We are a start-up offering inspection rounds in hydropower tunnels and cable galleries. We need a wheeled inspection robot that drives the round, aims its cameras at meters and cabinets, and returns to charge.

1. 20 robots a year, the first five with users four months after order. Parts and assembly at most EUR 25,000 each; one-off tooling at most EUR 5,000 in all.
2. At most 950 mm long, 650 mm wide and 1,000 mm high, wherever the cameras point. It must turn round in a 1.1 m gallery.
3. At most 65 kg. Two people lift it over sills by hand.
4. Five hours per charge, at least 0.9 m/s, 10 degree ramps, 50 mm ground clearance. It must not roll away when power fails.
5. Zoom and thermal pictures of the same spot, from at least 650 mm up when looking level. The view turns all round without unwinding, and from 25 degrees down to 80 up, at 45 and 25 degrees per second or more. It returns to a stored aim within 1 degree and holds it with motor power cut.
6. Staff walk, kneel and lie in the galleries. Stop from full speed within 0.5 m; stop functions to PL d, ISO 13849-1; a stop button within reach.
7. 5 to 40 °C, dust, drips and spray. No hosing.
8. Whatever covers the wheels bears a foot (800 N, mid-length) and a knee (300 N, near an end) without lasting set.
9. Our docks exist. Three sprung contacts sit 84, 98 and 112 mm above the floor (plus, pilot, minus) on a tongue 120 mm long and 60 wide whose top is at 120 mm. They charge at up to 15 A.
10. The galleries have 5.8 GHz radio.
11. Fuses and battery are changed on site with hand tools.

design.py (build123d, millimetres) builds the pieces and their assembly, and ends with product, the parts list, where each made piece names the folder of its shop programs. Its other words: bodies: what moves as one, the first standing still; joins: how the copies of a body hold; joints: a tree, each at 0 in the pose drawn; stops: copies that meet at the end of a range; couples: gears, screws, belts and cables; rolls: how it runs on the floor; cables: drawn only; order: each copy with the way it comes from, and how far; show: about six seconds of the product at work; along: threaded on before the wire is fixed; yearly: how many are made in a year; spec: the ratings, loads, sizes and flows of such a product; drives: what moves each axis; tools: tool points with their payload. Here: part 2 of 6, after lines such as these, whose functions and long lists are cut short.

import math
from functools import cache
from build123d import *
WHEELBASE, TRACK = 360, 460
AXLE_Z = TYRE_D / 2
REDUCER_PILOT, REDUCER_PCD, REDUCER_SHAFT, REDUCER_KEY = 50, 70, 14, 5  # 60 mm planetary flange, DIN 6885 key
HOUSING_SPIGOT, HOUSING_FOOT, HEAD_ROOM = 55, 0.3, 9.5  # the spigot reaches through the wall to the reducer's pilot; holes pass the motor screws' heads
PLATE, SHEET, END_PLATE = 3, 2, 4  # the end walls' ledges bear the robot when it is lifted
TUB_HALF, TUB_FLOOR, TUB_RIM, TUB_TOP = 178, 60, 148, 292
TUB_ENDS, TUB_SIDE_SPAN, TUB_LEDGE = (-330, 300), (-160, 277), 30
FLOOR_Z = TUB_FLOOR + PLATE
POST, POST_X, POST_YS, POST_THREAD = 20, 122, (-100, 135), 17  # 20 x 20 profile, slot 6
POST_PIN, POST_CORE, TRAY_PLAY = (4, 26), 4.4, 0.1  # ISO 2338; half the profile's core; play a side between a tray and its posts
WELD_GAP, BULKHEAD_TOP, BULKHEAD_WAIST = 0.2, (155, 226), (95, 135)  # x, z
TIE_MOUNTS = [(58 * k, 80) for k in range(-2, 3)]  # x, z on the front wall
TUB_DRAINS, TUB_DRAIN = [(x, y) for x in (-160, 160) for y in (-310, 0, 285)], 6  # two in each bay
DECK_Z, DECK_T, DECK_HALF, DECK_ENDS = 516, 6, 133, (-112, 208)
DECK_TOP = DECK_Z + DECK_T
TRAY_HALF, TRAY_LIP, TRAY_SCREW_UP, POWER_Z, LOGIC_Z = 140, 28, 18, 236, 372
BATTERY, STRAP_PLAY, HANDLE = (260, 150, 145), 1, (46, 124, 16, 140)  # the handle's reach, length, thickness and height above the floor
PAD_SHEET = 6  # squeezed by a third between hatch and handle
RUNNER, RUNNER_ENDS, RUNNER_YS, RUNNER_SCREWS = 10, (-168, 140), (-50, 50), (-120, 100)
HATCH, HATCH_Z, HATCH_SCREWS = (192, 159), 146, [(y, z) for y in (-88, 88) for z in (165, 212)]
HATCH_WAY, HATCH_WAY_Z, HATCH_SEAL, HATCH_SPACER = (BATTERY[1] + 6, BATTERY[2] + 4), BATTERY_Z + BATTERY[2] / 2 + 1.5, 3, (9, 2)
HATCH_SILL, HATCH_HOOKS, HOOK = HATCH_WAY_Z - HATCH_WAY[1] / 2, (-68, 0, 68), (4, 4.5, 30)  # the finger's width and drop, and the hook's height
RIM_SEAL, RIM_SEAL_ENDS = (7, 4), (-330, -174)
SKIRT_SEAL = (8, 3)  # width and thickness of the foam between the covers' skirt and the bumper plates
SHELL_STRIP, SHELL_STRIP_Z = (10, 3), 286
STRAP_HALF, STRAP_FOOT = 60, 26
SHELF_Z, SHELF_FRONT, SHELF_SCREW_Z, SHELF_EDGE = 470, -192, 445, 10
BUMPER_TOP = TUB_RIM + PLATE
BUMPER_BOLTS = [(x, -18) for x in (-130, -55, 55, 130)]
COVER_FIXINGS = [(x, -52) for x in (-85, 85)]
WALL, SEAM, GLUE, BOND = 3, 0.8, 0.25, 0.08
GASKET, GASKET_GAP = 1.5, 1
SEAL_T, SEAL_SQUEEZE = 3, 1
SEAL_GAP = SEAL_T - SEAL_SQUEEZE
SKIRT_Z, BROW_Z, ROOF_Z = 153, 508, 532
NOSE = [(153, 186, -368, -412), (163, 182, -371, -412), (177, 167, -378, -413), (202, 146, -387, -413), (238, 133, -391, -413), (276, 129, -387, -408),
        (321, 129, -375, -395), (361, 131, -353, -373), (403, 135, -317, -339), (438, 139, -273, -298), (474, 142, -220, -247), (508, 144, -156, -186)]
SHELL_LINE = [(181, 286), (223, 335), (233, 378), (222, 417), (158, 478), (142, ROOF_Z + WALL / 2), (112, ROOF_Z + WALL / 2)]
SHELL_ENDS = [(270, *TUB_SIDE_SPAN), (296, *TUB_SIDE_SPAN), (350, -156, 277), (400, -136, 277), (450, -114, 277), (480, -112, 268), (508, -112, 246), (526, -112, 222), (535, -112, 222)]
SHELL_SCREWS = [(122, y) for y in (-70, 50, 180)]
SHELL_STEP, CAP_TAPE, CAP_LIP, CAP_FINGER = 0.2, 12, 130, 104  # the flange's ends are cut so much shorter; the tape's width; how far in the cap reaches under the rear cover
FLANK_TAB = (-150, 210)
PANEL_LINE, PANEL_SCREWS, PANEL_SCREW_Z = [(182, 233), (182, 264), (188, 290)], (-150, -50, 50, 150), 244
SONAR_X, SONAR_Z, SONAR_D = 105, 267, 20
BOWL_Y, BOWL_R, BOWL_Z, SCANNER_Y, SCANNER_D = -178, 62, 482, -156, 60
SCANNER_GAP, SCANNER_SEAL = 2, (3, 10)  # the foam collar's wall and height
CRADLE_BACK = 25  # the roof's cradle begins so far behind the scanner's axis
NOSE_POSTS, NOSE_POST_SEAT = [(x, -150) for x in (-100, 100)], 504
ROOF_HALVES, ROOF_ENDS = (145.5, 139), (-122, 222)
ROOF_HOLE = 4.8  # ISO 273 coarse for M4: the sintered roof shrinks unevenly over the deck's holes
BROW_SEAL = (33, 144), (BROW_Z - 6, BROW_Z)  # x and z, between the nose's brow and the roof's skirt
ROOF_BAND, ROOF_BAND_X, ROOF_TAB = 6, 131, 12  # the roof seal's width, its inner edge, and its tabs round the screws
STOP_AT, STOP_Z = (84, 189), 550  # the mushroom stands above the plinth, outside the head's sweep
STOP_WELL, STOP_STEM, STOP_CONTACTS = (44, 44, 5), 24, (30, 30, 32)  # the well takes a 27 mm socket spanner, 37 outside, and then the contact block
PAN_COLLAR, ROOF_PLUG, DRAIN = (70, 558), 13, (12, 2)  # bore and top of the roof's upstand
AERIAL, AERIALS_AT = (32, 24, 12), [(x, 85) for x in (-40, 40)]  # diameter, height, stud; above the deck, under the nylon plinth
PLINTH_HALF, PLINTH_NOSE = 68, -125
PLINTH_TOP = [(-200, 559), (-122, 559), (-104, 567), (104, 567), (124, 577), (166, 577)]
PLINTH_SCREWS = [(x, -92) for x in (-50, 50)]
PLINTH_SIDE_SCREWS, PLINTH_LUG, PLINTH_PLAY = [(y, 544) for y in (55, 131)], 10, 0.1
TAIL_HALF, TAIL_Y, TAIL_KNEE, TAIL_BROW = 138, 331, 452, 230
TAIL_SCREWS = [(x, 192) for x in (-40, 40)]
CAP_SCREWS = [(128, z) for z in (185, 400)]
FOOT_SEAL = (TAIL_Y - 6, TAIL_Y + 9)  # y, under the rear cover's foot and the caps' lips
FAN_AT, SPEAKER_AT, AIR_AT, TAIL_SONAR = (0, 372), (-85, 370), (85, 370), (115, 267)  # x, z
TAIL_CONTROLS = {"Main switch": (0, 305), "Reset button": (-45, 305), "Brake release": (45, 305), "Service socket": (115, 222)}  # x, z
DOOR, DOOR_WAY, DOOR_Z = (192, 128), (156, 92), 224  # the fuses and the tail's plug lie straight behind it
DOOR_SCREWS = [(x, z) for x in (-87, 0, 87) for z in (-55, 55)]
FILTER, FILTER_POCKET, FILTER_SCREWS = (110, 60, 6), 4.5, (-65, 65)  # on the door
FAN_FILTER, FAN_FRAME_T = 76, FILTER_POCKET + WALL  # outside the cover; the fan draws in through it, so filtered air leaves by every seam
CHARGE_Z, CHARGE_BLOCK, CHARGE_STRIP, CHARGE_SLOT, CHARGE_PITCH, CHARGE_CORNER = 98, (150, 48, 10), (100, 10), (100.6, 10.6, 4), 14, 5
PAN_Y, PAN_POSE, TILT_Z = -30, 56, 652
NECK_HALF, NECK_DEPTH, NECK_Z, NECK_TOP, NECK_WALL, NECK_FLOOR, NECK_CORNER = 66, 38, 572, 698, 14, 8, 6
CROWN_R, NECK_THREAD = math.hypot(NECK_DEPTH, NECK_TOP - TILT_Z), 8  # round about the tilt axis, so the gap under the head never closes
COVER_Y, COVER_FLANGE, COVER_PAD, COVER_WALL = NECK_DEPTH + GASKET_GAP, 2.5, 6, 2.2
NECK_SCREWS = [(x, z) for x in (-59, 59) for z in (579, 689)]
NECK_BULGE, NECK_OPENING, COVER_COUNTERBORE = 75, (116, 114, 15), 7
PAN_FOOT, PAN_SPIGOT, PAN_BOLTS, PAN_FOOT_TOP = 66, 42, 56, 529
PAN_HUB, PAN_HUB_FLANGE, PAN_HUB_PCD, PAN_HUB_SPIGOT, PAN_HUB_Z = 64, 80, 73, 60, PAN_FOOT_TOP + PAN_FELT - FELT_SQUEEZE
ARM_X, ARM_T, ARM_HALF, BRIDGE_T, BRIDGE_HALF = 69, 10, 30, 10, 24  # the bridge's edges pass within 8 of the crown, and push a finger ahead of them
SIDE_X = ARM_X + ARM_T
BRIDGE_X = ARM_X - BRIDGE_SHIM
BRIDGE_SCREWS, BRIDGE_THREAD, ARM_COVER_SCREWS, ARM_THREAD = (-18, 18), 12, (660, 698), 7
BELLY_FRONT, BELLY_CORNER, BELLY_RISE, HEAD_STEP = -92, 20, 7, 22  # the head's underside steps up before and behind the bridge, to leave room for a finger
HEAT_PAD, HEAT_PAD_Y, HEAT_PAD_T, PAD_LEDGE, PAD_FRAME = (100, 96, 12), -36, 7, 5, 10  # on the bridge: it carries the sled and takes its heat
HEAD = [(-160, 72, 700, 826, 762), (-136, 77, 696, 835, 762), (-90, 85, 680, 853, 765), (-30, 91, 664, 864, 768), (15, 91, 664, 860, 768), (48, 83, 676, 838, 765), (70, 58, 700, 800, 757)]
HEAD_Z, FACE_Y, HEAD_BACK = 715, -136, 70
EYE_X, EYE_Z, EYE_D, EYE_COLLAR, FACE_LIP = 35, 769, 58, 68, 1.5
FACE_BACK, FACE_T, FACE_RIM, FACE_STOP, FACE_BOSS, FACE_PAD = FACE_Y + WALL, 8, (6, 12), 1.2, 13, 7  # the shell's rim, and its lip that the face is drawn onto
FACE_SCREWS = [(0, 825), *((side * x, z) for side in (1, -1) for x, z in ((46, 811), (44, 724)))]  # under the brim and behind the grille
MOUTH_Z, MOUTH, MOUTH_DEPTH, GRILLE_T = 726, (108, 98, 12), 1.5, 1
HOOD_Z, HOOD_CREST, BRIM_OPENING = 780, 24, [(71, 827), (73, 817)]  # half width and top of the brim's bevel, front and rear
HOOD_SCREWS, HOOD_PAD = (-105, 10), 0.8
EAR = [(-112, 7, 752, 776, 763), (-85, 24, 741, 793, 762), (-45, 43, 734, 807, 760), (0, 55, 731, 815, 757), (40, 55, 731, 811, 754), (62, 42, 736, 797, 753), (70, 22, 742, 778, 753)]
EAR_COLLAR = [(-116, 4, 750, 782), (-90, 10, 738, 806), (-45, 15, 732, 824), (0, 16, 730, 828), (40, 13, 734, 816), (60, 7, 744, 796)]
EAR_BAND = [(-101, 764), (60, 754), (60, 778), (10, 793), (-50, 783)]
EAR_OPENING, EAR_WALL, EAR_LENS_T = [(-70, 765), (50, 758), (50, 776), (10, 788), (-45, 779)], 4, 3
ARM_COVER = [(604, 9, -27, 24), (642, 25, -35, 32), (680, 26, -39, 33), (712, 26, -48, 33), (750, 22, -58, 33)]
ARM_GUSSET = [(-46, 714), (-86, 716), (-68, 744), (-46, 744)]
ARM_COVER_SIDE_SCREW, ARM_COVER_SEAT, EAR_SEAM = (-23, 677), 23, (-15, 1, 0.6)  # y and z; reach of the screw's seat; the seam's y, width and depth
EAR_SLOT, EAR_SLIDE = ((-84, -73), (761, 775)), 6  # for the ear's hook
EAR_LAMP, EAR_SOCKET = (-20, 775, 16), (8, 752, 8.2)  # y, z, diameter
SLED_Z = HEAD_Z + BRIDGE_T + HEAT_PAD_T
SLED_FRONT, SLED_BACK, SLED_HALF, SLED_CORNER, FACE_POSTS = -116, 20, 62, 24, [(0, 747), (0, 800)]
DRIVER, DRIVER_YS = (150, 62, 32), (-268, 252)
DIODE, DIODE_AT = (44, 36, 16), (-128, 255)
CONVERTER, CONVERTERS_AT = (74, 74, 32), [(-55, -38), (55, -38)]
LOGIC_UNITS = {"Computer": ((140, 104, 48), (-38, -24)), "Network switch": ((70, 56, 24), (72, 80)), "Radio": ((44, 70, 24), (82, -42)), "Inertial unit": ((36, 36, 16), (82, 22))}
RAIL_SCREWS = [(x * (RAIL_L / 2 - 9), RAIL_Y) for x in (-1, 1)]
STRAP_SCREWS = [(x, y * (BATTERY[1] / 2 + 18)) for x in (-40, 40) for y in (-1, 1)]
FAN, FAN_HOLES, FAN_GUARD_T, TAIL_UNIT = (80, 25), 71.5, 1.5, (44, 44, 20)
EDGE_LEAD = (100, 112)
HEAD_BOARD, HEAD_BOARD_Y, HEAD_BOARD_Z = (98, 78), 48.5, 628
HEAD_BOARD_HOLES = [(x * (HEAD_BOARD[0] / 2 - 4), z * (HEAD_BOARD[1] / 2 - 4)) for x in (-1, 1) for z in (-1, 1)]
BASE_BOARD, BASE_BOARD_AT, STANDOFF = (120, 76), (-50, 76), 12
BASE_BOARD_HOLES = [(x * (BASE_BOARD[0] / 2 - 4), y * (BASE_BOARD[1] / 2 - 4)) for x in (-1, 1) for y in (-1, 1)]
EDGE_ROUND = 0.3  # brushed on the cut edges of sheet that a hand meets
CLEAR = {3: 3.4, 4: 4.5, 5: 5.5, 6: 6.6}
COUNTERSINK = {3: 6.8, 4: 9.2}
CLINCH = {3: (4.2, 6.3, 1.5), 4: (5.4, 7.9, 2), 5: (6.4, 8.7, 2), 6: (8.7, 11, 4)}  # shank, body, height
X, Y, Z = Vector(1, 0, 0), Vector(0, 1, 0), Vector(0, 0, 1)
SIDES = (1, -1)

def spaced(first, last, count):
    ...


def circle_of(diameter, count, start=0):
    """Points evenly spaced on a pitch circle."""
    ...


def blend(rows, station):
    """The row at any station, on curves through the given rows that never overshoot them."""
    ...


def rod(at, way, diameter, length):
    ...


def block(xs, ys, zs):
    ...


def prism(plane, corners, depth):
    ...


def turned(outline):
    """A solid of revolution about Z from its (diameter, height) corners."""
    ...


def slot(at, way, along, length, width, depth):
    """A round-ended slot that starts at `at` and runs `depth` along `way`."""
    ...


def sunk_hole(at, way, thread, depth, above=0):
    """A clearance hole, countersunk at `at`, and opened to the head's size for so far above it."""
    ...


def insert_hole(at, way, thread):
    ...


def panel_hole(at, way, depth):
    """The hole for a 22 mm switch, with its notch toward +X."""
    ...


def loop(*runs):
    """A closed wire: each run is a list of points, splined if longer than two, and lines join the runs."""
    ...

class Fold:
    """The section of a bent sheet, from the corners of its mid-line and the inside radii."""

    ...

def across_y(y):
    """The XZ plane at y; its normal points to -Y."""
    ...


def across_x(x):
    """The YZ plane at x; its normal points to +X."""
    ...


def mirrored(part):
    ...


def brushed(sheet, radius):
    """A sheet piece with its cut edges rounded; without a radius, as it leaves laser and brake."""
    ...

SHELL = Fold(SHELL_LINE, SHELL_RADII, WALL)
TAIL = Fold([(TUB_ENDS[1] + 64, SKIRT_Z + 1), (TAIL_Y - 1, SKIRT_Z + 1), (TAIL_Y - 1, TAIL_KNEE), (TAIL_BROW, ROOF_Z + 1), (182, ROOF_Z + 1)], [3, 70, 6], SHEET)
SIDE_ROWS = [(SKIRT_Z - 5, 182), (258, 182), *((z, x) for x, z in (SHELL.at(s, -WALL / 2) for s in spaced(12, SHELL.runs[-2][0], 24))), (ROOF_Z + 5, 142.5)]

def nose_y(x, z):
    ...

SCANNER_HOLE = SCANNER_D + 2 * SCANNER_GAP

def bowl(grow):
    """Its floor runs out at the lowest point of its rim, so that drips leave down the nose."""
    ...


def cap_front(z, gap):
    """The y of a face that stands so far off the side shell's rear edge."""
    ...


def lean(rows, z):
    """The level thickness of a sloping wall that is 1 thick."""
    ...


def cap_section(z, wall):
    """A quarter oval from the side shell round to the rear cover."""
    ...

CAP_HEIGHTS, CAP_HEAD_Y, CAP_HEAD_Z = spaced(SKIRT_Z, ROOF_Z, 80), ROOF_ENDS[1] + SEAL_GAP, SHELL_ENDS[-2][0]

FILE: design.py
@cache
def make_left_cap_tape():  # on the cap's front; it meets the ends of tub, side shell, roof and roof seal
    sections, front = [], CAP_HEAD_Y - SEAL_T
    for z in CAP_HEIGHTS:
        outer, ahead, behind = blend(SIDE_ROWS, z)[0] - 0.3, cap_front(z, SEAL_GAP - SEAL_T), cap_front(z, SEAL_GAP)
        inner = outer - CAP_TAPE * lean(SIDE_ROWS, z)
        sections.append(Wire.make_polygon([(inner, ahead, z), (outer, ahead, z), (outer, behind, z), (inner, behind, z)]))
    with BuildPart() as tape:
        add(Solid.make_loft(sections))
        add([block((x, TAIL_HALF + SHEET), (front + 0.1, CAP_HEAD_Y), (CAP_HEAD_Z, z)) for x, z in ((CAP_FINGER, ROOF_Z), (SHELL_LINE[-1][0] - SEAM, ROOF_Z + WALL))])
    return tape.part


def make_right_cap_tape():
    return mirrored(make_left_cap_tape())


def roof_bosses():
    return [(side * x, y) for side in SIDES for x, y in SHELL_SCREWS] + TAIL_SCREWS + PLINTH_SCREWS


def post_places():
    return [(side * POST_X, y) for y in POST_YS for side in SIDES]


def roof_seal_outline(grow, half, rear):
    """A band under each side shell and one under the rear cover, with a tab round each of their screws."""
    front, inner, last = SHELL_ENDS[-1][1] + SHELL_STEP - GASKET_GAP, ROOF_BAND_X - grow, ROOF_ENDS[1] - ROOF_BAND - grow
    tabs = [((side * x, y), 90 - side * 90, ROOF_BAND_X - x) for side in SIDES for x, y in SHELL_SCREWS] + [(at, 90, last + grow - at[1]) for at in TAIL_SCREWS]
    with BuildSketch(mode=Mode.PRIVATE) as outline:
        with Locations((0, front)):
            Rectangle(2 * half, rear - front, align=(Align.CENTER, Align.MIN))
            Rectangle(2 * inner, last - front, align=(Align.CENTER, Align.MIN), mode=Mode.SUBTRACT)
        for at, angle, length in tabs:
            with Locations(Location(at, angle)):
                Circle(ROOF_TAB / 2 + grow)
                Rectangle(length, ROOF_TAB + 2 * grow, align=(Align.MIN, Align.CENTER))
    return outline.sketch.face()


def make_roof_seal():  # its holes hug the screws
    with BuildPart() as seal:
        add(slab(roof_seal_outline(0, ROOF_BAND_X + ROOF_BAND, ROOF_ENDS[1]), 0, SEAL_T))
        add([rod((x, y, 0), Z, 4, SEAL_T) for x, y in deck_taps()], mode=Mode.SUBTRACT)
    return seal.part


def stop_well(grow):
    length, width, corner = STOP_WELL
    with BuildSketch(mode=Mode.PRIVATE) as outline:
        with Locations(STOP_AT):
            RectangleRounded(length + 2 * grow, width + 2 * grow, corner + grow)
    return outline.sketch.face()


def plinth_lugs():
    """Where each side screw of the plinth enters its lug on the roof, and the way out."""
    return [(Vector(side * (PLINTH_HALF - WALL - PLINTH_PLAY), y, z), X * side) for side in SIDES for y, z in PLINTH_SIDE_SCREWS]


@cache
def make_roof():
    (front, rear), (low, high) = ROOF_ENDS, ROOF_HALVES
    section = lambda w: [(low - w, BROW_Z + 1 - w), (high - w, ROOF_Z - w), (w - high, ROOF_Z - w), (w - low, BROW_Z + 1 - w)]
    with BuildPart() as roof:
        add(prism(across_y(rear), section(0), rear - front))
        fillet([e for e in roof.edges().group_by(Axis.Z)[-1] if e.center().Y < rear - 1], 7)
        add(prism(across_y(rear - WALL), section(WALL), rear - front - 2 * WALL - 1), mode=Mode.SUBTRACT)
        # A skirt carries the brow seals, and a cradle on it closes the bowl behind the scanner
        half, (_, reach), (foot, _) = SCANNER_HOLE / 2 - GLUE, *BROW_SEAL
        add([block((-x, x), (front, front + WALL), (z, BROW_Z + 2)) for x, z in ((40, SHELF_Z + 1), (reach, foot - 1))])
        add(block((-half, half), (SCANNER_Y + CRADLE_BACK, front), (SHELF_Z + 1, BROW_Z)) - bowl(0) - rod((0, SCANNER_Y, SHELF_Z), Z, SCANNER_HOLE, 50))
        # A rebate sets the roof seal's squeeze, and a jamb closes the front of each side shell
        jamb_y, seal_z = SHELL_ENDS[-1][1] + SHELL_STEP - GASKET_GAP, ROOF_Z - SEAL_GAP
        add(slab(roof_seal_outline(2, high - 1, rear - 1), seal_z - WALL, seal_z))
        add(slab(roof_seal_outline(GLUE, low, rear + 1), seal_z, ROOF_Z), mode=Mode.SUBTRACT)
        jamb = SHELL.strip(across_y(jamb_y), WALL, slice(-3, None), (-WALL / 2, 5)) & block((ROOF_BAND_X - WALL, 160), (front, 0), (BROW_Z, 540))
        add([jamb, jamb.mirror(Plane.YZ), *(block((side * (reach - WALL), side * reach), (front, jamb_y), (foot - 1, BROW_Z + 2)) for side in SIDES)])
        add([rod((x, y, DECK_TOP), Z, 12, seal_z - DECK_TOP - 0.5) for x, y in roof_bosses()])
        for at, way in plinth_lugs():
            add(block((at.X, at.X - way.X * PLINTH_LUG), (at.Y - PLINTH_LUG / 2, at.Y + PLINTH_LUG / 2), (ROOF_Z, at.Z + PLINTH_LUG / 2)))
            add(insert_hole(at, -way, 3), mode=Mode.SUBTRACT)
        add([rod((x, y, BROW_Z), Z, ROOF_HOLE, 30) for x, y in roof_bosses()], mode=Mode.SUBTRACT)
        # An upstand under the pan hub's flange keeps water out of the pan shaft's opening, and a collar lifts the stop button
        add([rod((0, PAN_Y, ROOF_Z - 1), Z, PAN_COLLAR[0] + 2 * WALL, PAN_COLLAR[1] - ROOF_Z + 1), slab(stop_well(WALL), ROOF_Z - 1, STOP_Z)])
        add([rod((0, PAN_Y, DECK_TOP), Z, PAN_COLLAR[0], 50), slab(stop_well(0), DECK_TOP, STOP_Z - WALL)], mode=Mode.SUBTRACT)
        add(panel_hole((*STOP_AT, STOP_Z), -Z, WALL), mode=Mode.SUBTRACT)
        # Openings for the post screws (plugged, under the side shells) and for the aerials
        add([rod((x, y, DECK_TOP), Z, d, 20) for places, d in ((post_places(), ROOF_PLUG), (AERIALS_AT, AERIAL[2] + 0.3)) for x, y in places], mode=Mode.SUBTRACT)
    return roof.part


def plinth_body(wall):
    half, rear = PLINTH_HALF - wall, PLINTH_TOP[-1][0] - wall
    with BuildPart() as body:
        with BuildSketch(Plane.XY.offset(ROOF_Z - wall)):
            with Locations((0, (PLINTH_NOSE + rear) / 2)):
                Rectangle(2 * half, rear - PLINTH_NOSE)
            fillet(vertices().group_by(Axis.Y)[-1], 12 - wall)
            with Locations((0, PLINTH_NOSE)):
                Circle(half)
        extrude(amount=60)
        side = [(y, z - wall) for y, z in PLINTH_TOP]
        add(prism(across_x(-80), [*side, (200, side[-1][1]), (200, 500), (side[0][0], 500)], 160), mode=Mode.INTERSECT)
    return body.part


@cache
def make_plinth():
    with BuildPart() as plinth:
        add(plinth_body(0))
        chamfer([e for e in plinth.edges() if e.center().Z > 555 and (abs(e.center().X) > PLINTH_HALF - 8 or not -180 < e.center().Y < 160) and e.bounding_box().min.Z > 555], 1.5)
        add(plinth_body(WALL), mode=Mode.SUBTRACT)
        # The nose, which overhangs the scanner, has a floor
        add(rod((0, PLINTH_NOSE, ROOF_Z), Z, 2 * PLINTH_HALF - 2, WALL) & block((-80, 80), (-200, ROOF_ENDS[0] + 10), (ROOF_Z, 540)))
        add([rod((x, y, ROOF_Z), Z, 11, blend(PLINTH_TOP, y)[0] - ROOF_Z - 2) for x, y in PLINTH_SCREWS])
        add([insert_hole((x, y, ROOF_Z), Z, 4) for x, y in PLINTH_SCREWS], mode=Mode.SUBTRACT)
        add(rod((0, PAN_Y, ROOF_Z), Z, PAN_HUB_FLANGE + 3, 50), mode=Mode.SUBTRACT)
        add([rod(at, way, CLEAR[3], 2 * WALL) for at, way in plinth_lugs()], mode=Mode.SUBTRACT)
        # What drips past the pan hub leaves by a drain on each side, far from the rear cover
        width, height = DRAIN
        add(block((-80, 80), (PAN_Y - width / 2, PAN_Y + width / 2), (ROOF_Z, ROOF_Z + height)), mode=Mode.SUBTRACT)
    return plinth.part


# ---------------------------------------------------------------- head covers, drawn about the pan axis

def head_section(grow, y):
    """The head's oval at a station, grown or shrunk by a wall."""
    (half, low, high, middle), ahead, behind = blend(HEAD, y), blend(HEAD, y - 2), blend(HEAD, y + 2)
    half, low, high = (size + way * grow * math.hypot(1, (b - a) / 4) for size, way, a, b in zip((half, low, high), (1, -1, 1), ahead, behind))
    full = lambda v: math.copysign(abs(v) ** 0.95, v)
    return loop([(half * full(math.cos(a)), y, middle + (high - middle if math.sin(a) > 0 else middle - low) * full(math.sin(a))) for a in spaced(-1.35, math.pi + 1.35, 16)])


def head_body(grow, first, last, count=18):
    return Solid.make_loft([head_section(grow, y) for y in spaced(first, last, count)])


def head_box(wall):
    return block((wall - SIDE_X, SIDE_X - wall), (-200, 100), (HEAD_Z + wall, 900))


def crest(y):
    """The plane that touches the top of the head at y."""
    low, here, high = (blend(HEAD, y + step)[2] for step in (-2, 0, 2))
    return Plane(origin=(0, y, here), x_dir=X, z_dir=(0, low - high, 4))


def face_prism(depth, y, length, boss=0):
    """The face's outline, `depth` in from its edge and led round the screws' bosses, drawn out to the rear from y."""
    body = Solid.extrude(Face(head_section(-depth, FACE_BACK).translate(Y * (y - FACE_BACK))), Y * length) & head_box(depth)
    return body - [rod((x, y, z), Y, boss, length) for x, z in FACE_SCREWS] if boss else body


def pad_outline(grow):
    """The bridge's heat pad, seen from above."""
    length, width, corner = HEAT_PAD
    with BuildSketch(mode=Mode.PRIVATE) as outline:
        with Locations((0, HEAT_PAD_Y)):
            RectangleRounded(length + 2 * grow, width + 2 * grow, corner + grow)
    return outline.sketch.face()


def belly_outline(grow):
    with BuildSketch(mode=Mode.PRIVATE) as outline:
        with Locations((0, BRIDGE_HALF)):
            Rectangle(2 * (BRIDGE_X + grow), BRIDGE_HALF - BELLY_FRONT + grow, align=(Align.CENTER, Align.MAX))
        fillet(vertices().group_by(Axis.Y)[0], BELLY_CORNER + grow)
    return outline.sketch.face()


def slab(outline, z0, z1):
    return Solid.extrude(outline.translate(Z * z0), Z * (z1 - z0))


@cache
def make_head_shell():
    (rim, rim_depth), floor, step = FACE_RIM, HEAD_Z + BRIDGE_T, HEAD_Z + HEAD_STEP
    (front, rear), (low, high), hook = *EAR_SLOT, SIDE_X - 2 * (WALL + GLUE)
    with BuildPart() as shell:
        add(head_body(0, FACE_BACK, HEAD_BACK, 36) & head_box(0))
        with BuildPart(mode=Mode.SUBTRACT):
            add(head_body(-WALL, FACE_BACK + rim_depth, HEAD_BACK - WALL, 36) & head_box(WALL))
            add([block((-90, 90), (y - WALL, 100), (HEAD_Z, z + WALL)) for y, z in ((BELLY_FRONT - GLUE, floor), (BRIDGE_HALF, step))], mode=Mode.SUBTRACT)
            add(slab(pad_outline(PAD_FRAME), HEAD_Z, SLED_Z), mode=Mode.SUBTRACT)
            add([block((side * (hook - WALL), side * 90), (front - EAR_SLIDE - WALL, rear + WALL), (low - WALL, high + WALL)) for side in SIDES], mode=Mode.SUBTRACT)
        # The mouth, and a rebate round it for the face's gasket
        add(face_prism(rim, FACE_BACK, rim_depth + 1, FACE_BOSS), mode=Mode.SUBTRACT)
        add(face_prism(FACE_STOP, FACE_BACK, SEAL_GAP), mode=Mode.SUBTRACT)
        add([insert_hole((x, FACE_BACK + SEAL_GAP, z), Y, 3) for x, z in FACE_SCREWS], mode=Mode.SUBTRACT)
        # The floor lies on the bridge and the arms; the heat pad comes up through a window with a rebate for its gasket
        add(slab(belly_outline(GLUE), HEAD_Z, floor), mode=Mode.SUBTRACT)
        add([block((-90, 90), (y, 100), (HEAD_Z, z)) for y, z in ((-ARM_HALF - GLUE, floor), (BRIDGE_HALF, step))], mode=Mode.SUBTRACT)
        add([slab(pad_outline(GLUE), floor, SLED_Z), slab(pad_outline(PAD_LEDGE + GLUE), floor, floor + SEAL_GAP)], mode=Mode.SUBTRACT)
        add([rod((x, y, z), X, d, 90 - x) for x, (y, z, d) in ((-90, EAR_LAMP), (0, EAR_SOCKET))], mode=Mode.SUBTRACT)
        # The ears hook into blind pockets
        for side in SIDES:
            add([block((side * hook, side * 90), *EAR_SLOT), block((side * hook, side * (SIDE_X - WALL)), (front - EAR_SLIDE, rear), (low, high))], mode=Mode.SUBTRACT)
        for pad in (crest(y).offset(HOOD_PAD) for y in HOOD_SCREWS):
            add(rod(pad.origin, -pad.z_dir, 9, 10))
            add(insert_hole(pad.origin, -pad.z_dir, 3), mode=Mode.SUBTRACT)
    return shell.part


def mouth_outline(grow):
    top, bottom, height = MOUTH
    return [(side * (width / 2 + grow), MOUTH_Z + up * (height / 2 + grow)) for side, width, up in ((1, bottom, -1), (1, top, 1), (-1, top, 1), (-1, bottom, -1))]


@cache
def make_face_plate():
    with BuildPart() as face:
        add(head_body(0, FACE_Y, FACE_BACK) & head_box(0))
        # A thick field and a collar round each eye stiffen it, and enter the shell's mouth; pads at the screws set the gasket's squeeze
        add(face_prism(FACE_RIM[0] + 2 * GLUE, FACE_BACK, FACE_T - WALL, FACE_BOSS + 4 * GLUE))
        add([rod((side * EYE_X, FACE_BACK, EYE_Z), Y, EYE_COLLAR, SLED_FRONT - FACE_BACK - 2) for side in SIDES])
        add([rod((x, FACE_BACK, z), Y, FACE_PAD, SEAL_GAP) for x, z in FACE_SCREWS])
        add([rod((x, FACE_Y + 1, z), Y, 9, SLED_FRONT - FACE_Y - 1) for x, z in FACE_POSTS])
        for side in SIDES:
            add(rod((side * EYE_X, FACE_Y, EYE_Z), Y, EYE_D - 2, 10), mode=Mode.SUBTRACT)
            add(rod((side * EYE_X, FACE_Y + FACE_LIP, EYE_Z), Y, EYE_D + 2, SLED_FRONT - FACE_Y), mode=Mode.SUBTRACT)
        add(prism(across_y(FACE_Y + MOUTH_DEPTH), mouth_outline(0), 5), mode=Mode.SUBTRACT)
        add([rod((x, FACE_Y, MOUTH_Z), Y, 3, FACE_T) for x in spaced(-8, 8, 3)], mode=Mode.SUBTRACT)  # sound holes, which the microphone closes
        add([sunk_hole((x, FACE_Y + MOUTH_DEPTH, z), Y, 3, FACE_T, MOUTH_DEPTH) for x, z in FACE_SCREWS], mode=Mode.SUBTRACT)
        add([insert_hole((x, SLED_FRONT, z), -Y, 3) for x, z in FACE_POSTS], mode=Mode.SUBTRACT)
    return face.part


def make_face_gasket():
    with BuildPart() as gasket:
        add(face_prism(FACE_STOP + GLUE, FACE_BACK, SEAL_T))
        add(face_prism(FACE_RIM[0], FACE_BACK, SEAL_T, FACE_BOSS), mode=Mode.SUBTRACT)
        add([rod((x, FACE_BACK, z), Y, FACE_PAD + 0.2, SEAL_T) for x, z in FACE_SCREWS], mode=Mode.SUBTRACT)
    return gasket.part


def make_bridge_gasket():  # round the heat pad
    with BuildPart() as gasket:
        add(slab(pad_outline(PAD_LEDGE), 0, SEAL_T))
        add(slab(pad_outline(GLUE), 0, SEAL_T), mode=Mode.SUBTRACT)
    return gasket.part


@cache
def make_hood():
    brim = HEAD[0][0]
    with BuildPart() as hood:
        add(head_body(WALL + GLUE, brim, 44))
        add(head_body(GLUE + 0.1, FACE_Y - GLUE, 46), mode=Mode.SUBTRACT)
        for y, (half, top) in zip((brim - 1, FACE_Y + 1), BRIM_OPENING):
            with BuildSketch(across_y(y)):
                with Locations((0, HEAD[0][4])):
                    Ellipse(half, top - HEAD[0][4])
        loft(ruled=True, mode=Mode.SUBTRACT)
        add(prism(across_x(-100), [(FACE_Y - 4, HOOD_Z), (brim + 8, HOOD_Z + 24), (brim + 1, 826), (brim + 1, 890), (40, 890), (40, HOOD_Z)], 200), mode=Mode.INTERSECT)
        with BuildSketch(Plane.XY.offset(HOOD_Z - 1)):
            with BuildLine():
                Polyline((0, brim - 5), (95, brim - 5), (95, FACE_Y + 3), (HOOD_CREST, FACE_Y + 3), (HOOD_CREST + 6, -40), (HOOD_CREST - 8, 34), (0, 34))
                mirror(about=Plane.YZ)
            make_face()
        extrude(amount=120, mode=Mode.INTERSECT)
        add([rod((x, brim + 13, 812), Z, 3, 30) for x in spaced(-15, 15, 4)], mode=Mode.SUBTRACT)  # the row of holes under the brim
        head = COUNTERSINK[3]
        screw = turned([(0, -1), (10, -1), (10, HOOD_PAD), (CLEAR[3], HOOD_PAD), (CLEAR[3], WALL - (head - CLEAR[3]) / 2), (head, WALL), (head, 5), (0, 5)])
        add([crest(y).location * screw for y in HOOD_SCREWS], mode=Mode.SUBTRACT)
    return hood.part


def ear_body(wall):
    """The pod on the head's left side: a domed top, a crease, and a flat facet beneath."""
    sections, root = [], SIDE_X - (6 if wall else 3)
    for y in spaced(EAR[0][0] + 3.5 * wall, EAR[-1][0] - wall, 18):
        (reach, low, high, crease), ahead, behind = blend(EAR, y), blend(EAR, y - 2), blend(EAR, y + 2)
        reach, low, high = (size - way * wall * min(math.hypot(1, (b - a) / 4), 3) for size, way, a, b in zip((reach, low, high), (1, -1, 1), ahead, behind))
        dome = [(root + (SIDE_X + reach - root) * math.cos(a) ** 0.8, y, crease + (high - crease) * math.sin(a)) for a in spaced(0, 1.57, 7)]
        sections.append(loop(dome, [(dome[-1][0], y, low), (SIDE_X + 0.6 * reach, y, low + 1)]))
    return Solid.make_loft(sections)


def ear_collar():
    sections = []
    for y in spaced(EAR_COLLAR[0][0], EAR_COLLAR[-1][0], 14):
        reach, low, high = blend(EAR_COLLAR, y)
        sections.append(Wire.make_polygon([(SIDE_X - 2, y, low), (SIDE_X + reach, y, low + 8), (SIDE_X + reach, y, high - 0.6 * reach), (SIDE_X - 2, y, high)]))
    return Solid.make_loft(sections)


def arm_body(wall):
    """Flat facets, with a crease where the cover turns in to its tip."""
    sections = []
    for z, reach, front, rear in ARM_COVER:
        z += wall * (z in (ARM_COVER[0][0], ARM_COVER[-1][0]))
        x, root = SIDE_X + reach - wall, SIDE_X - (7 if wall else 4)
        cheek = max(front + 10, -36) + wall / 2
        sections.append(Wire.make_polygon([(root, front + wall - 2, z), (x, cheek, z), (x, rear - 5 - wall, z), (root, rear + 1 - wall, z)]))
    return Solid.make_loft(sections, True)


def ear_band(grow):
    (y0, z0), (y1, z1), *top = EAR_BAND
    x = SIDE_X + 12 - grow
    curve = [(x, y, z + grow) for y, z in top] + [(x, y0 - grow, z0 + 2 + grow)]
    curve[0] = (x, y1 + grow, top[0][1] + grow)
    return Solid.extrude(Face(loop([(x, y0 - grow, z0 - grow), (x, y1 + grow, z1 - grow)], curve)), X * 80)


@cache
def make_left_ear():
    rear = ARM_HALF
    with BuildPart() as ear:
        for body in (ear_body(0), ear_collar(), arm_body(0), prism(across_x(SIDE_X - 1), ARM_GUSSET, 6)):
            add(body)
        add(ear_body(EAR_WALL), mode=Mode.SUBTRACT)
        add(arm_body(WALL), mode=Mode.SUBTRACT)
        add(block((0, SIDE_X + GLUE), (-150, 100), (590, 850)), mode=Mode.SUBTRACT)
        # A rebate for the lens, round an opening for the lamp's light
        add(ear_band(GLUE) - ear_body(EAR_LENS_T), mode=Mode.SUBTRACT)
        add(prism(across_x(SIDE_X + 12), EAR_OPENING, 70), mode=Mode.SUBTRACT)
        # A hook on a bar holds the front in the head's side
        (front, _), (low, high), inside = *EAR_SLOT, SIDE_X - WALL - GLUE
        add(block((SIDE_X + GLUE, SIDE_X + 4), (front - 2, front + 8), (low - 15, high + 17)))
        add(block((inside - WALL, SIDE_X + 1), (front + GLUE, front + 4.5), (low + GLUE, high - GLUE)))
        add(block((inside - WALL, inside), (front + GLUE - EAR_SLIDE, front + 1), (low + GLUE, high - GLUE)))
        # A lip behind the yoke arm takes the screws
        add(block((ARM_X + 0.5, SIDE_X + 3), (rear, rear + WALL), (ARM_COVER_SCREWS[0] - 8, ARM_COVER_SCREWS[1] + 8)))
        add([rod((ARM_X + ARM_T / 2, rear - 1, z), Y, CLEAR[3], 6) for z in ARM_COVER_SCREWS], mode=Mode.SUBTRACT)
        # A sunk screw in the cover's cheek draws its front edge to the arm
        at = Vector(SIDE_X, *ARM_COVER_SIDE_SCREW)
        add(rod(at, X, 10, ARM_COVER_SEAT + 1.5))
        add([rod(at, X, CLEAR[3], ARM_COVER_SEAT), rod(at + X * ARM_COVER_SEAT, X, 6.5, 10)], mode=Mode.SUBTRACT)
        # The seam across the dome
        y, width, depth = EAR_SEAM
        add(block((SIDE_X + 18, 150), (y - width / 2, y + width / 2), (780, 830)) - ear_body(depth), mode=Mode.SUBTRACT)
    return ear.part


def make_right_ear():
    return mirrored(make_left_ear())


@cache
def make_left_ear_lens():
    with BuildPart() as lens:
        add(ear_body(0) & ear_band(0))
        add(ear_body(EAR_LENS_T), mode=Mode.SUBTRACT)
    return lens.part


def make_right_ear_lens():
    return mirrored(make_left_ear_lens())


COVER_SIZE, COVER_Z = (2 * NECK_HALF, NECK_TOP - 2 - NECK_Z), (NECK_Z + NECK_TOP - 2) / 2


def cover_slab(size, depth):
    """A rounded rectangle on the neck's open side, drawn out toward +Y."""
    with BuildSketch(across_y(COVER_Y), mode=Mode.PRIVATE) as outline:
        with Locations((0, COVER_Z)):
            RectangleRounded(*size)
    return Solid.extrude(outline.sketch.face(), Y * depth)


def screw_pads():
    """They set the gasket's squeeze"""
    return [rod((x, NECK_DEPTH, z), Y, COVER_PAD, GASKET_GAP) for x, z in NECK_SCREWS]


def motor_bulge(wall):
    with BuildPart() as body:
        with BuildSketch(across_x(wall + 3 - NECK_HALF)):
            Polygon((COVER_Y + 1 - wall, NECK_Z + 2 + wall), (NECK_BULGE - wall, NECK_Z + 3 + wall), (NECK_BULGE - wall, 668 - wall / 2), (COVER_Y + 1 - wall, NECK_TOP - 4 - wall / 2), align=None)
        extrude(amount=2 * (NECK_HALF - 3 - wall))
        fillet([e for e in body.edges() if e.center().Y > COVER_Y + 4], 5 - wall)
        for x, z in NECK_SCREWS:
            up = math.copysign(1, z - TILT_Z)
            add(block((x - math.copysign(4.5 + wall, x), 2 * x), (0, 100), (z - up * (4.5 + wall), z + up * 20)), mode=Mode.SUBTRACT)
    return body.part


@cache
def make_motor_cover():
    """A flanged cover with its corners notched for the screws; it lies toward +Y."""
    with BuildPart() as cover:
        add(cover_slab((*COVER_SIZE, 5), COVER_FLANGE))
        add(motor_bulge(0))
        add(motor_bulge(COVER_WALL), mode=Mode.SUBTRACT)
        add(screw_pads())
        add([rod((x, NECK_DEPTH, z), Y, CLEAR[3], 4) for x, z in NECK_SCREWS], mode=Mode.SUBTRACT)
    return cover.part


def crown_back(wall):
    """The crown's round, carried on about the tilt axis and then straight down."""
    with BuildPart() as body:
        with BuildSketch(Plane.YZ.shift_origin((0, 0, TILT_Z))):
            Circle(CROWN_R - wall)
            Rectangle(2 * (CROWN_R - wall), TILT_Z - NECK_Z, align=(Align.CENTER, Align.MAX))
        extrude(amount=SIDE_X, both=True)
    return body.part


@cache
def make_board_cover():
    """The bridge sweeps over it at the gap that it has over the crown, so nothing closes on a finger."""
    with BuildPart() as cover:
        add(cover_slab((*COVER_SIZE, 5), CROWN_R) & crown_back(0))
        add(cover_slab(NECK_OPENING, CROWN_R) & crown_back(COVER_WALL), mode=Mode.SUBTRACT)
        add(screw_pads())
        add([rod((x, y, z), Y, d, CROWN_R) for x, z in NECK_SCREWS for y, d in ((NECK_DEPTH, CLEAR[3]), (COVER_Y + COVER_FLANGE, COVER_COUNTERBORE))], mode=Mode.SUBTRACT)
        add([rod((x, HEAD_BOARD_Y, HEAD_BOARD_Z + z), Y, 8, CROWN_R) & crown_back(COVER_WALL / 2) for x, z in HEAD_BOARD_HOLES])
        add([insert_hole((x, HEAD_BOARD_Y, HEAD_BOARD_Z + z), Y, 3) for x, z in HEAD_BOARD_HOLES], mode=Mode.SUBTRACT)
    return cover.part


def make_neck_gasket():
    with BuildPart() as gasket:
        with BuildSketch():
            RectangleRounded(*COVER_SIZE, 5)
            RectangleRounded(*NECK_OPENING, mode=Mode.SUBTRACT)
            with Locations([(x, z - COVER_Z) for x, z in NECK_SCREWS]):
                Circle(COVER_PAD / 2 + 0.1, mode=Mode.SUBTRACT)
        extrude(amount=GASKET)
    return gasket.part


# ---------------------------------------------------------------- frame

def floor_screws():
    return unit_screws([*((DRIVER, (0, y)) for y in DRIVER_YS), (DIODE, DIODE_AT)])


def runner_screws():
    return [(x, y) for y in RUNNER_YS for x in RUNNER_SCREWS]


def tub_nuts():
    """Where each clinch nut sits on the tub, and the way it faces."""
    walls = [(side, y, z) for side in SIDES for y, z in (*((y, PANEL_SCREW_Z) for y in PANEL_SCREWS), FLANK_TAB)] + [(-1, y, z) for y, z in HATCH_SCREWS]
    return [*(((side * (TUB_HALF - PLATE), y, z), X * -side) for side, y, z in walls), *(((x, y, TUB_FLOOR), -Z) for x, y in floor_screws())]


def ears(size):
    """The screws of a unit with a mounting ear at each end."""
    return [(x * (size[0] / 2 + 6), y * (size[1] / 2 - 8)) for x, y in ((1, 1), (-1, -1))]


def charge_screws():
    return [(x * (CHARGE_BLOCK[0] / 2 - 9), z * 13) for x in SIDES for z in SIDES]

def housing_nuts():
    return circle_of(REDUCER_PCD, 2, 90)


@cache
def make_tub(edge=EDGE_ROUND):
    """A channel; the end walls and two bulkheads are welded into it."""
    (front, rear), t, half, middle = TUB_ENDS, PLATE, TUB_HALF - PLATE / 2, TUB_FLOOR + PLATE / 2
    with BuildPart() as tub:
        add(Fold([(-half, TUB_TOP), (-half, middle), (half, middle), (half, TUB_TOP)], [t, t], t).strip(across_y(rear), rear - front))
        add([block((-200, 200), ys, (BUMPER_TOP, 300)) for ys in zip(TUB_ENDS, TUB_SIDE_SPAN)], mode=Mode.SUBTRACT)
        for y in (-WHEELBASE / 2, WHEELBASE / 2):
            holes = ([(0, 0)], HOUSING_SPIGOT + 0.8), (circle_of(REDUCER_PCD, 4, 45), CLEAR[5]), (housing_nuts(), CLINCH[5][0])
            add([rod((-200, y + across, AXLE_Z + high), X, d, 400) for places, d in holes for high, across in places], mode=Mode.SUBTRACT)
        add([rod(at, -way, CLINCH[4][0], t) for at, way in tub_nuts()], mode=Mode.SUBTRACT)
        for places, d in ((post_places(), 6), (STRAP_SCREWS, 5), (runner_screws(), 4)):
            add([rod((x, y, TUB_FLOOR), Z, CLEAR[d], t) for x, y in places], mode=Mode.SUBTRACT)
        add([rod((x, y, TUB_FLOOR), Z, TUB_DRAIN, t) for x, y in TUB_DRAINS], mode=Mode.SUBTRACT)
        # The battery slides out between the right wheels
        with BuildSketch(across_x(-TUB_HALF)):
            with Locations((0, HATCH_WAY_Z)):
                RectangleRounded(*HATCH_WAY, 2)
        extrude(amount=t, mode=Mode.SUBTRACT)
    return brushed(tub.part, edge)


TUB_INSIDE = TUB_HALF - PLATE - WELD_GAP


def end_wall(end, out, openings):
    """It closes the channel's end, and its ledge carries the bumper. `out`: 1 if it faces +Y, else -1."""
    t, y, z = END_PLATE, end - out * END_PLATE / 2, TUB_RIM - END_PLATE / 2
    with BuildPart() as wall:
        add(Fold([(y, FLOOR_Z), (y, z), (end + out * TUB_LEDGE, z)], [t], t).strip(across_x(-TUB_INSIDE), 2 * TUB_INSIDE))
        fillet(wall.edges().filter_by(Axis.Y).group_by(Axis.Z)[0], PLATE)  # as the tub's own bends
        add([rod((x, end - out * v, TUB_RIM), -Z, CLEAR[6], t) for x, v in BUMPER_BOLTS], mode=Mode.SUBTRACT)
        add([rod((EDGE_LEAD[0], end, EDGE_LEAD[1]), Y * -out, 12, t), *openings], mode=Mode.SUBTRACT)
    return wall.part


def make_front_wall(edge=EDGE_ROUND):
    screws = [rod((x, TUB_ENDS[0], z), Y, CLEAR[4], END_PLATE) for x, z in TIE_MOUNTS]
    with BuildPart() as wall:
        add(end_wall(TUB_ENDS[0], -1, screws))
    return brushed(wall.part, edge)


def make_rear_wall(edge=EDGE_ROUND):
    rear = TUB_ENDS[1]
    half = CHARGE_STRIP[0] / 2 + 2  # the strips' leads slant out past its edge
    window = block((-half, half), (rear - END_PLATE, rear), (CHARGE_Z - 20, CHARGE_Z + 20))
    nuts = [rod((x, rear, CHARGE_Z + z), -Y, CLINCH[4][0], END_PLATE) for x, z in charge_screws()]
    with BuildPart() as wall:
        add(end_wall(rear, 1, [window, *nuts]))
    return brushed(wall.part, edge)


def make_bulkhead():
    """Ties the side walls to the floor and to each other beside an axle; the cables pass over its waist."""
    half = [(TUB_INSIDE, FLOOR_Z), (TUB_INSIDE, BULKHEAD_TOP[1]), BULKHEAD_TOP, BULKHEAD_WAIST]
    with BuildPart() as bulkhead:
        with BuildSketch():
            Polygon(*half, *[(-x, z) for x, z in reversed(half)], align=None)
            fillet(vertices().group_by(Axis.Y)[1], 30)
            fillet(vertices().group_by(Axis.Y)[0], PLATE)
        extrude(amount=PLATE)
    return bulkhead.part


def make_rim_seal():
    """Under the flank's floor; it lies on the tub's rim beside the front tyre."""
    with BuildPart() as seal:
        with BuildSketch():
            Rectangle(RIM_SEAL[0], RIM_SEAL_ENDS[1] - RIM_SEAL_ENDS[0])
        extrude(amount=RIM_SEAL[1])
    return seal.part


# The trays and the shelf rest on pins in the posts
PIN_HEIGHTS = [z - POST_PIN[0] / 2 for z in (POWER_Z - PLATE, LOGIC_Z - PLATE, SHELF_SCREW_Z - SHELF_EDGE)]


def make_post():
    with BuildPart() as post:
        with BuildSketch():
            RectangleRounded(POST, POST, 1)
            with PolarLocations(0, 4):
                Polygon((POST_CORE, -2.4), (6.8, -5), (8.2, -5), (8.2, -3), (11, -3), (11, 3), (8.2, 3), (8.2, 5), (6.8, 5), (POST_CORE, 2.4), align=None, mode=Mode.SUBTRACT)
            Circle(2.5, mode=Mode.SUBTRACT)
        extrude(amount=DECK_Z - FLOOR_Z)
        add([rod((0, 0, 0), Z, 6, POST_THREAD), rod((0, 0, DECK_Z - FLOOR_Z), -Z, 6, POST_THREAD)], mode=Mode.SUBTRACT)
        add([rod((0, -POST / 2, z - FLOOR_Z), Y, POST_PIN[0], POST) for z in PIN_HEIGHTS], mode=Mode.SUBTRACT)
    return post.part


def deck_taps():
    return [(side * x, y) for side in SIDES for x, y in SHELL_SCREWS] + TAIL_SCREWS


@cache
def make_deck():
    with BuildPart() as deck:
        with BuildSketch():
            with Locations((0, sum(DECK_ENDS) / 2)):
                RectangleRounded(2 * DECK_HALF, DECK_ENDS[1] - DECK_ENDS[0], 6)
            for places, d in ((post_places(), CLEAR[6]), (PLINTH_SCREWS, CLEAR[4]), (deck_taps(), 4), ([(0, PAN_Y)], PAN_SPIGOT + 0.4),
                              ([(x, PAN_Y + y) for x, y in circle_of(PAN_BOLTS, 4, 45)], CLEAR[5])):
                with Locations(places):
                    Circle(d / 2, mode=Mode.SUBTRACT)
            with Locations((0, 70)):
                RectangleRounded(190, 80, 15, mode=Mode.SUBTRACT)
            add([stop_well(0), stop_well(0).translate(Y * STOP_WELL[1] / 2)], mode=Mode.SUBTRACT)
        extrude(amount=DECK_T)
    return deck.part


def tray(nuts, standoffs=()):
    """A pan between the posts, its floor on z = 0."""
    front, rear = (y + way * (POST / 2 + TRAY_PLAY + PLATE / 2) for y, way in zip(POST_YS, SIDES))
    section = Fold([(front, TRAY_LIP), (front, -PLATE / 2), (rear, -PLATE / 2), (rear, TRAY_LIP)], [PLATE] * 2, PLATE)
    with BuildPart() as pan:
        add(section.strip(across_x(-TRAY_HALF), 2 * TRAY_HALF))
        add([rod((side * POST_X, front - 5, TRAY_SCREW_UP), Y, CLEAR[5], 250) for side in SIDES], mode=Mode.SUBTRACT)
        add([rod((x, y, 0), -Z, CLINCH[d][0], PLATE) for places, d in ((nuts, 4), (standoffs, 3)) for x, y in places], mode=Mode.SUBTRACT)
    return pan.part


def unit_screws(units):
    return [(x0 + x, y0 + y) for size, (x0, y0) in units for x, y in ears(size)]


CONVERTER_SCREWS, LOGIC_SCREWS = unit_screws((CONVERTER, at) for at in CONVERTERS_AT), unit_screws(LOGIC_UNITS.values())


def standoff_places():
    return [(BASE_BOARD_AT[0] + x, BASE_BOARD_AT[1] + y) for x, y in BASE_BOARD_HOLES]


def make_power_tray():
    with BuildPart() as pan:
        add(tray(RAIL_SCREWS + CONVERTER_SCREWS))
    return pan.part


def make_logic_tray():
    with BuildPart() as pan:
        add(tray(LOGIC_SCREWS, standoff_places()))
    return pan.part


def make_battery_strap():
    """A fixed tunnel that the battery slides through with play."""
    t, half, top = SHEET, BATTERY[1] / 2 + STRAP_PLAY + SHEET / 2, RUNNER + BATTERY[2] + STRAP_PLAY + SHEET / 2
    hat = [(-half - STRAP_FOOT, t / 2), (-half, t / 2), (-half, top), (half, top), (half, t / 2), (half + STRAP_FOOT, t / 2)]
    with BuildPart() as strap:
        add(Fold(hat, [t] * 4, t).strip(across_x(-STRAP_HALF), 2 * STRAP_HALF))
        add([rod((x, y, 0), Z, CLINCH[5][0], t) for x, y in STRAP_SCREWS], mode=Mode.SUBTRACT)
    return strap.part


def make_battery_pad():
    """On the hatch: it presses the battery by its handle against the runners' stops."""
    with BuildPart() as pad:
        with BuildSketch():
            RectangleRounded(HANDLE[1] + 6, HANDLE[2] + 8, 5)
        extrude(amount=PAD_SHEET)
    return pad.part


def runner_outline():
    """A rail with a ramp at the hatch and a stop at its far end."""
    (near, far), stop = RUNNER_ENDS, BATTERY[0] / 2
    return [(near, 0), (far, 0), (far, 2.5 * RUNNER), (stop, 2.5 * RUNNER), (stop, RUNNER), (near + 8, RUNNER), (near, RUNNER - 2)]


def make_battery_runner():
    with BuildPart() as runner:
        with BuildSketch():
            Polygon(*runner_outline(), align=None)
        extrude(amount=RUNNER)
        add([rod((x, 0, RUNNER / 2), Y, 4, RUNNER) for x in RUNNER_SCREWS], mode=Mode.SUBTRACT)
    return runner.part


def make_battery_hatch():
    with BuildPart() as hatch:
        with BuildSketch():
            RectangleRounded(*HATCH, 5)
            with Locations([(y, z - HATCH_Z) for y, z in HATCH_SCREWS]):
                Circle(CLEAR[4] / 2, mode=Mode.SUBTRACT)
        extrude(amount=PLATE)
    return hatch.part


def make_hatch_hook():
    """Welded on the hatch's foot, where the tyres leave no room for a screwdriver; its finger drops behind the sill."""
    (width, drop, height), reach, neck = HOOK, HATCH_SPACER[1] + PLATE, 0.5
    with BuildPart() as hook:
        with BuildSketch():
            Polygon((0, neck), (reach, neck), (reach, 1.5 - drop), (reach + 1, -drop), (reach + width, -drop), (reach + width, height / 3), (PLATE, height), (0, height), align=None)
        extrude(amount=PLATE / 2, both=True)
    return hook.part


def make_hatch_seal():
    with BuildPart() as seal:
        with BuildSketch():
            RectangleRounded(*HATCH, 5)
            with Locations((0, HATCH_WAY_Z - HATCH_Z)):
                RectangleRounded(*HATCH_WAY, 2, mode=Mode.SUBTRACT)
            with Locations([(y, z - HATCH_Z) for y, z in HATCH_SCREWS]):
                Circle(HATCH_SPACER[0] / 2 + 0.1, mode=Mode.SUBTRACT)
        extrude(amount=HATCH_SEAL)
    return seal.part


def make_shell_strip():
    """The side shell's lower edge presses on it, and the panel holds that edge in."""
    with BuildPart() as strip:
        with BuildSketch():
            Rectangle(TUB_SIDE_SPAN[1] - TUB_SIDE_SPAN[0] - 4, SHELL_STRIP[0])
        extrude(amount=SHELL_STRIP[1])
    return strip.part


def scanner_screws():
    return [(x, SCANNER_Y + y) for x, y in circle_of(44, 3, 90)]


def make_shelf():
    """Carries the laser scanner and the top of the nose."""
    back, z = POST_YS[0] - POST / 2 - PLATE / 2, SHELF_Z - PLATE / 2
    with BuildPart() as shelf:
        add(Fold([(SHELF_FRONT, z), (back, z), (back, SHELF_SCREW_Z - SHELF_EDGE)], [PLATE], PLATE).strip(across_x(-DECK_HALF), 2 * DECK_HALF))
        for side in SIDES:
            add(prism(Plane.XY.offset(SHELF_Z - 5), [(side * 60, SHELF_FRONT), (side * 118, -160), (side * DECK_HALF, -140), (side * DECK_HALF, SHELF_FRONT)], 6), mode=Mode.SUBTRACT)
            add(rod((side * POST_X, back - 3, SHELF_SCREW_Z), Y, CLEAR[5], 6), mode=Mode.SUBTRACT)
        add([rod((x, y, SHELF_Z), -Z, CLINCH[4][0], PLATE) for x, y in NOSE_POSTS], mode=Mode.SUBTRACT)
        add([rod((x, y, SHELF_Z), -Z, CLEAR[3], PLATE) for x, y in scanner_screws()], mode=Mode.SUBTRACT)
        add(rod((0, SCANNER_Y, SHELF_Z), -Z, 16, PLATE), mode=Mode.SUBTRACT)
    return shelf.part


def make_skirt_seal():
    """On the front bumper's plate: under the nose, and back under the flanks to the rim seals."""
    (width, thickness), half, end = SKIRT_SEAL, NOSE[0][1] - 1, RIM_SEAL_ENDS[0] - GLUE
    outer, inner = ([(x, nose_y(x, SKIRT_Z) + 1 + w, 0) for x in spaced(w - half, half - w, 11)] for w in (0, width))
    with BuildPart() as seal:
        extrude(Face(loop(outer, [(half, end, 0), (half - width, end, 0)], inner[::-1], [(width - half, end, 0), (-half, end, 0)])), amount=thickness, dir=Z)
    return seal.part


def make_cap_seal():  # under a rear corner
    with BuildPart() as seal:
        extrude(Face(cap_section(SKIRT_Z, 0).translate(-Z * SKIRT_Z)), amount=SKIRT_SEAL[1], dir=Z)
    return seal.part


def make_foot_seal():
    with BuildPart() as seal:
        with BuildSketch():
            Rectangle(2 * (TAIL_HALF + SEAM), FOOT_SEAL[1] - FOOT_SEAL[0])
        extrude(amount=SEAL_T)
    return seal.part


def make_brow_seal():
    with BuildPart() as seal:
        with BuildSketch():
            Rectangle(*(end - start for start, end in BROW_SEAL))
        extrude(amount=GASKET)
    return seal.part


def make_scanner_seal():
    """Its two shoulders fill the corners between the nose's slot and the roof's cradle."""
    wall, height = SCANNER_SEAL
    with BuildPart() as seal:
        with BuildSketch():
            Circle(SCANNER_D / 2 + wall)
            Rectangle(SCANNER_D + 2 * wall, CRADLE_BACK + SEAL_SQUEEZE, align=(Align.CENTER, Align.MIN))
            Circle(SCANNER_D / 2, mode=Mode.SUBTRACT)
        extrude(amount=height)
    return seal.part


def fan_screws():
    """One diagonal, then the other."""
    return [(x * FAN_HOLES / 2, x * y * FAN_HOLES / 2) for y in SIDES for x in SIDES]


def tail_fixings():
    """Short screws through the rear cover: x, z."""
    units = [(x0 - x, z0 + z) for x0, z0 in (SPEAKER_AT, AIR_AT) for z, x in ears(TAIL_UNIT)]
    return units + [(side * x, z) for side in SIDES for x, z in CAP_SCREWS]


@cache
def make_rear_cover(edge=EDGE_ROUND):
    way = lambda x, z: ((x, TAIL_Y + 1, z), -Y)
    with BuildPart() as cover:
        add(TAIL.strip(across_x(-TAIL_HALF), 2 * TAIL_HALF))
        for side in SIDES:
            notches = (STOP_AT[0] - STOP_WELL[0] / 2 - WALL - 1.5, STOP_AT[1] + STOP_WELL[1] / 2 + WALL + SEAM), (SHELL_LINE[-1][0] - SEAM, CAP_HEAD_Y)
            add([block((side * x, side * 150), (170, y), (ROOF_Z - 12, 550)) for x, y in notches], mode=Mode.SUBTRACT)
            add(rod(*way(side * TAIL_SONAR[0], TAIL_SONAR[1]), SONAR_D, 4), mode=Mode.SUBTRACT)
        add([rod(*way(x, z), CLEAR[4], 4) for x, z in tail_fixings() + [(FAN_AT[0] + u, FAN_AT[1] + v) for u, v in fan_screws()]], mode=Mode.SUBTRACT)
        add([panel_hole(*way(*at), 4) for at in TAIL_CONTROLS.values()], mode=Mode.SUBTRACT)
        for (x, z), length, count in ((FAN_AT, 58, 8), (SPEAKER_AT, 30, 4), (AIR_AT, 30, 4)):
            add([slot(*way(x, z + 8 * (k - (count - 1) / 2)), X, length, 4, 4) for k in range(count)], mode=Mode.SUBTRACT)
        add([rod(*way(x, DOOR_Z + z), CLINCH[4][0], 4) for x, z in DOOR_SCREWS], mode=Mode.SUBTRACT)
        with BuildSketch(across_y(TAIL_Y)):
            with Locations((0, DOOR_Z)):
                RectangleRounded(*DOOR_WAY, 6)
        extrude(amount=SHEET, mode=Mode.SUBTRACT)
        add([rod((x, y, ROOF_Z), Z, CLEAR[4], SHEET) for x, y in TAIL_SCREWS], mode=Mode.SUBTRACT)
        add([rod((x, TUB_ENDS[1] - y, SKIRT_Z), Z, CLEAR[4], SHEET) for x, y in COVER_FIXINGS], mode=Mode.SUBTRACT)
    return brushed(cover.part, edge)


def make_service_door():
    """No lead ends on it; the outlet's filter comes off with it."""
    with BuildPart() as door:
        with BuildSketch():
            RectangleRounded(*DOOR, 6)
            with Locations(DOOR_SCREWS + [(x, 0) for x in FILTER_SCREWS]):
                Circle(CLEAR[4] / 2, mode=Mode.SUBTRACT)
            with GridLocations(0, 8, 1, 6):
                SlotOverall(FILTER[0] - 14, 4, mode=Mode.SUBTRACT)
        extrude(amount=PLATE)
    return door.part


def make_door_seal():
    with BuildPart() as seal:
        with BuildSketch():
            RectangleRounded(*DOOR, 6)
            RectangleRounded(*DOOR_WAY, 6, mode=Mode.SUBTRACT)
            with Locations(DOOR_SCREWS):
                Circle(HATCH_SPACER[0] / 2 + 0.1, mode=Mode.SUBTRACT)
        extrude(amount=SEAL_T)
    return seal.part


def make_filter():
    with BuildPart() as mat:
        with BuildSketch():
            RectangleRounded(*FILTER[:2], 4)
        extrude(amount=FILTER[2])
    return mat.part


def make_filter_frame():
    length, height, _ = FILTER
    with BuildPart() as frame:
        with BuildSketch():
            RectangleRounded(length + 8, height + 8, 7)
            SlotCenterToCenter(FILTER_SCREWS[1] - FILTER_SCREWS[0], 12)
            with GridLocations(length / 4 - 1.5, 0, 4, 1):
                RectangleRounded(length / 4 - 4.5, height - 10, 3, mode=Mode.SUBTRACT)
        extrude(amount=FILTER_POCKET + WALL)
        with BuildSketch():
            RectangleRounded(length, height, 4)
        extrude(amount=FILTER_POCKET, mode=Mode.SUBTRACT)
        add([insert_hole((x, 0, 0), Z, 4) for x in FILTER_SCREWS], mode=Mode.SUBTRACT)
    return frame.part


def make_fan_filter():
    with BuildPart() as mat:
        with BuildSketch():
            Circle(FAN_FILTER / 2)
        extrude(amount=FILTER[2])
    return mat.part
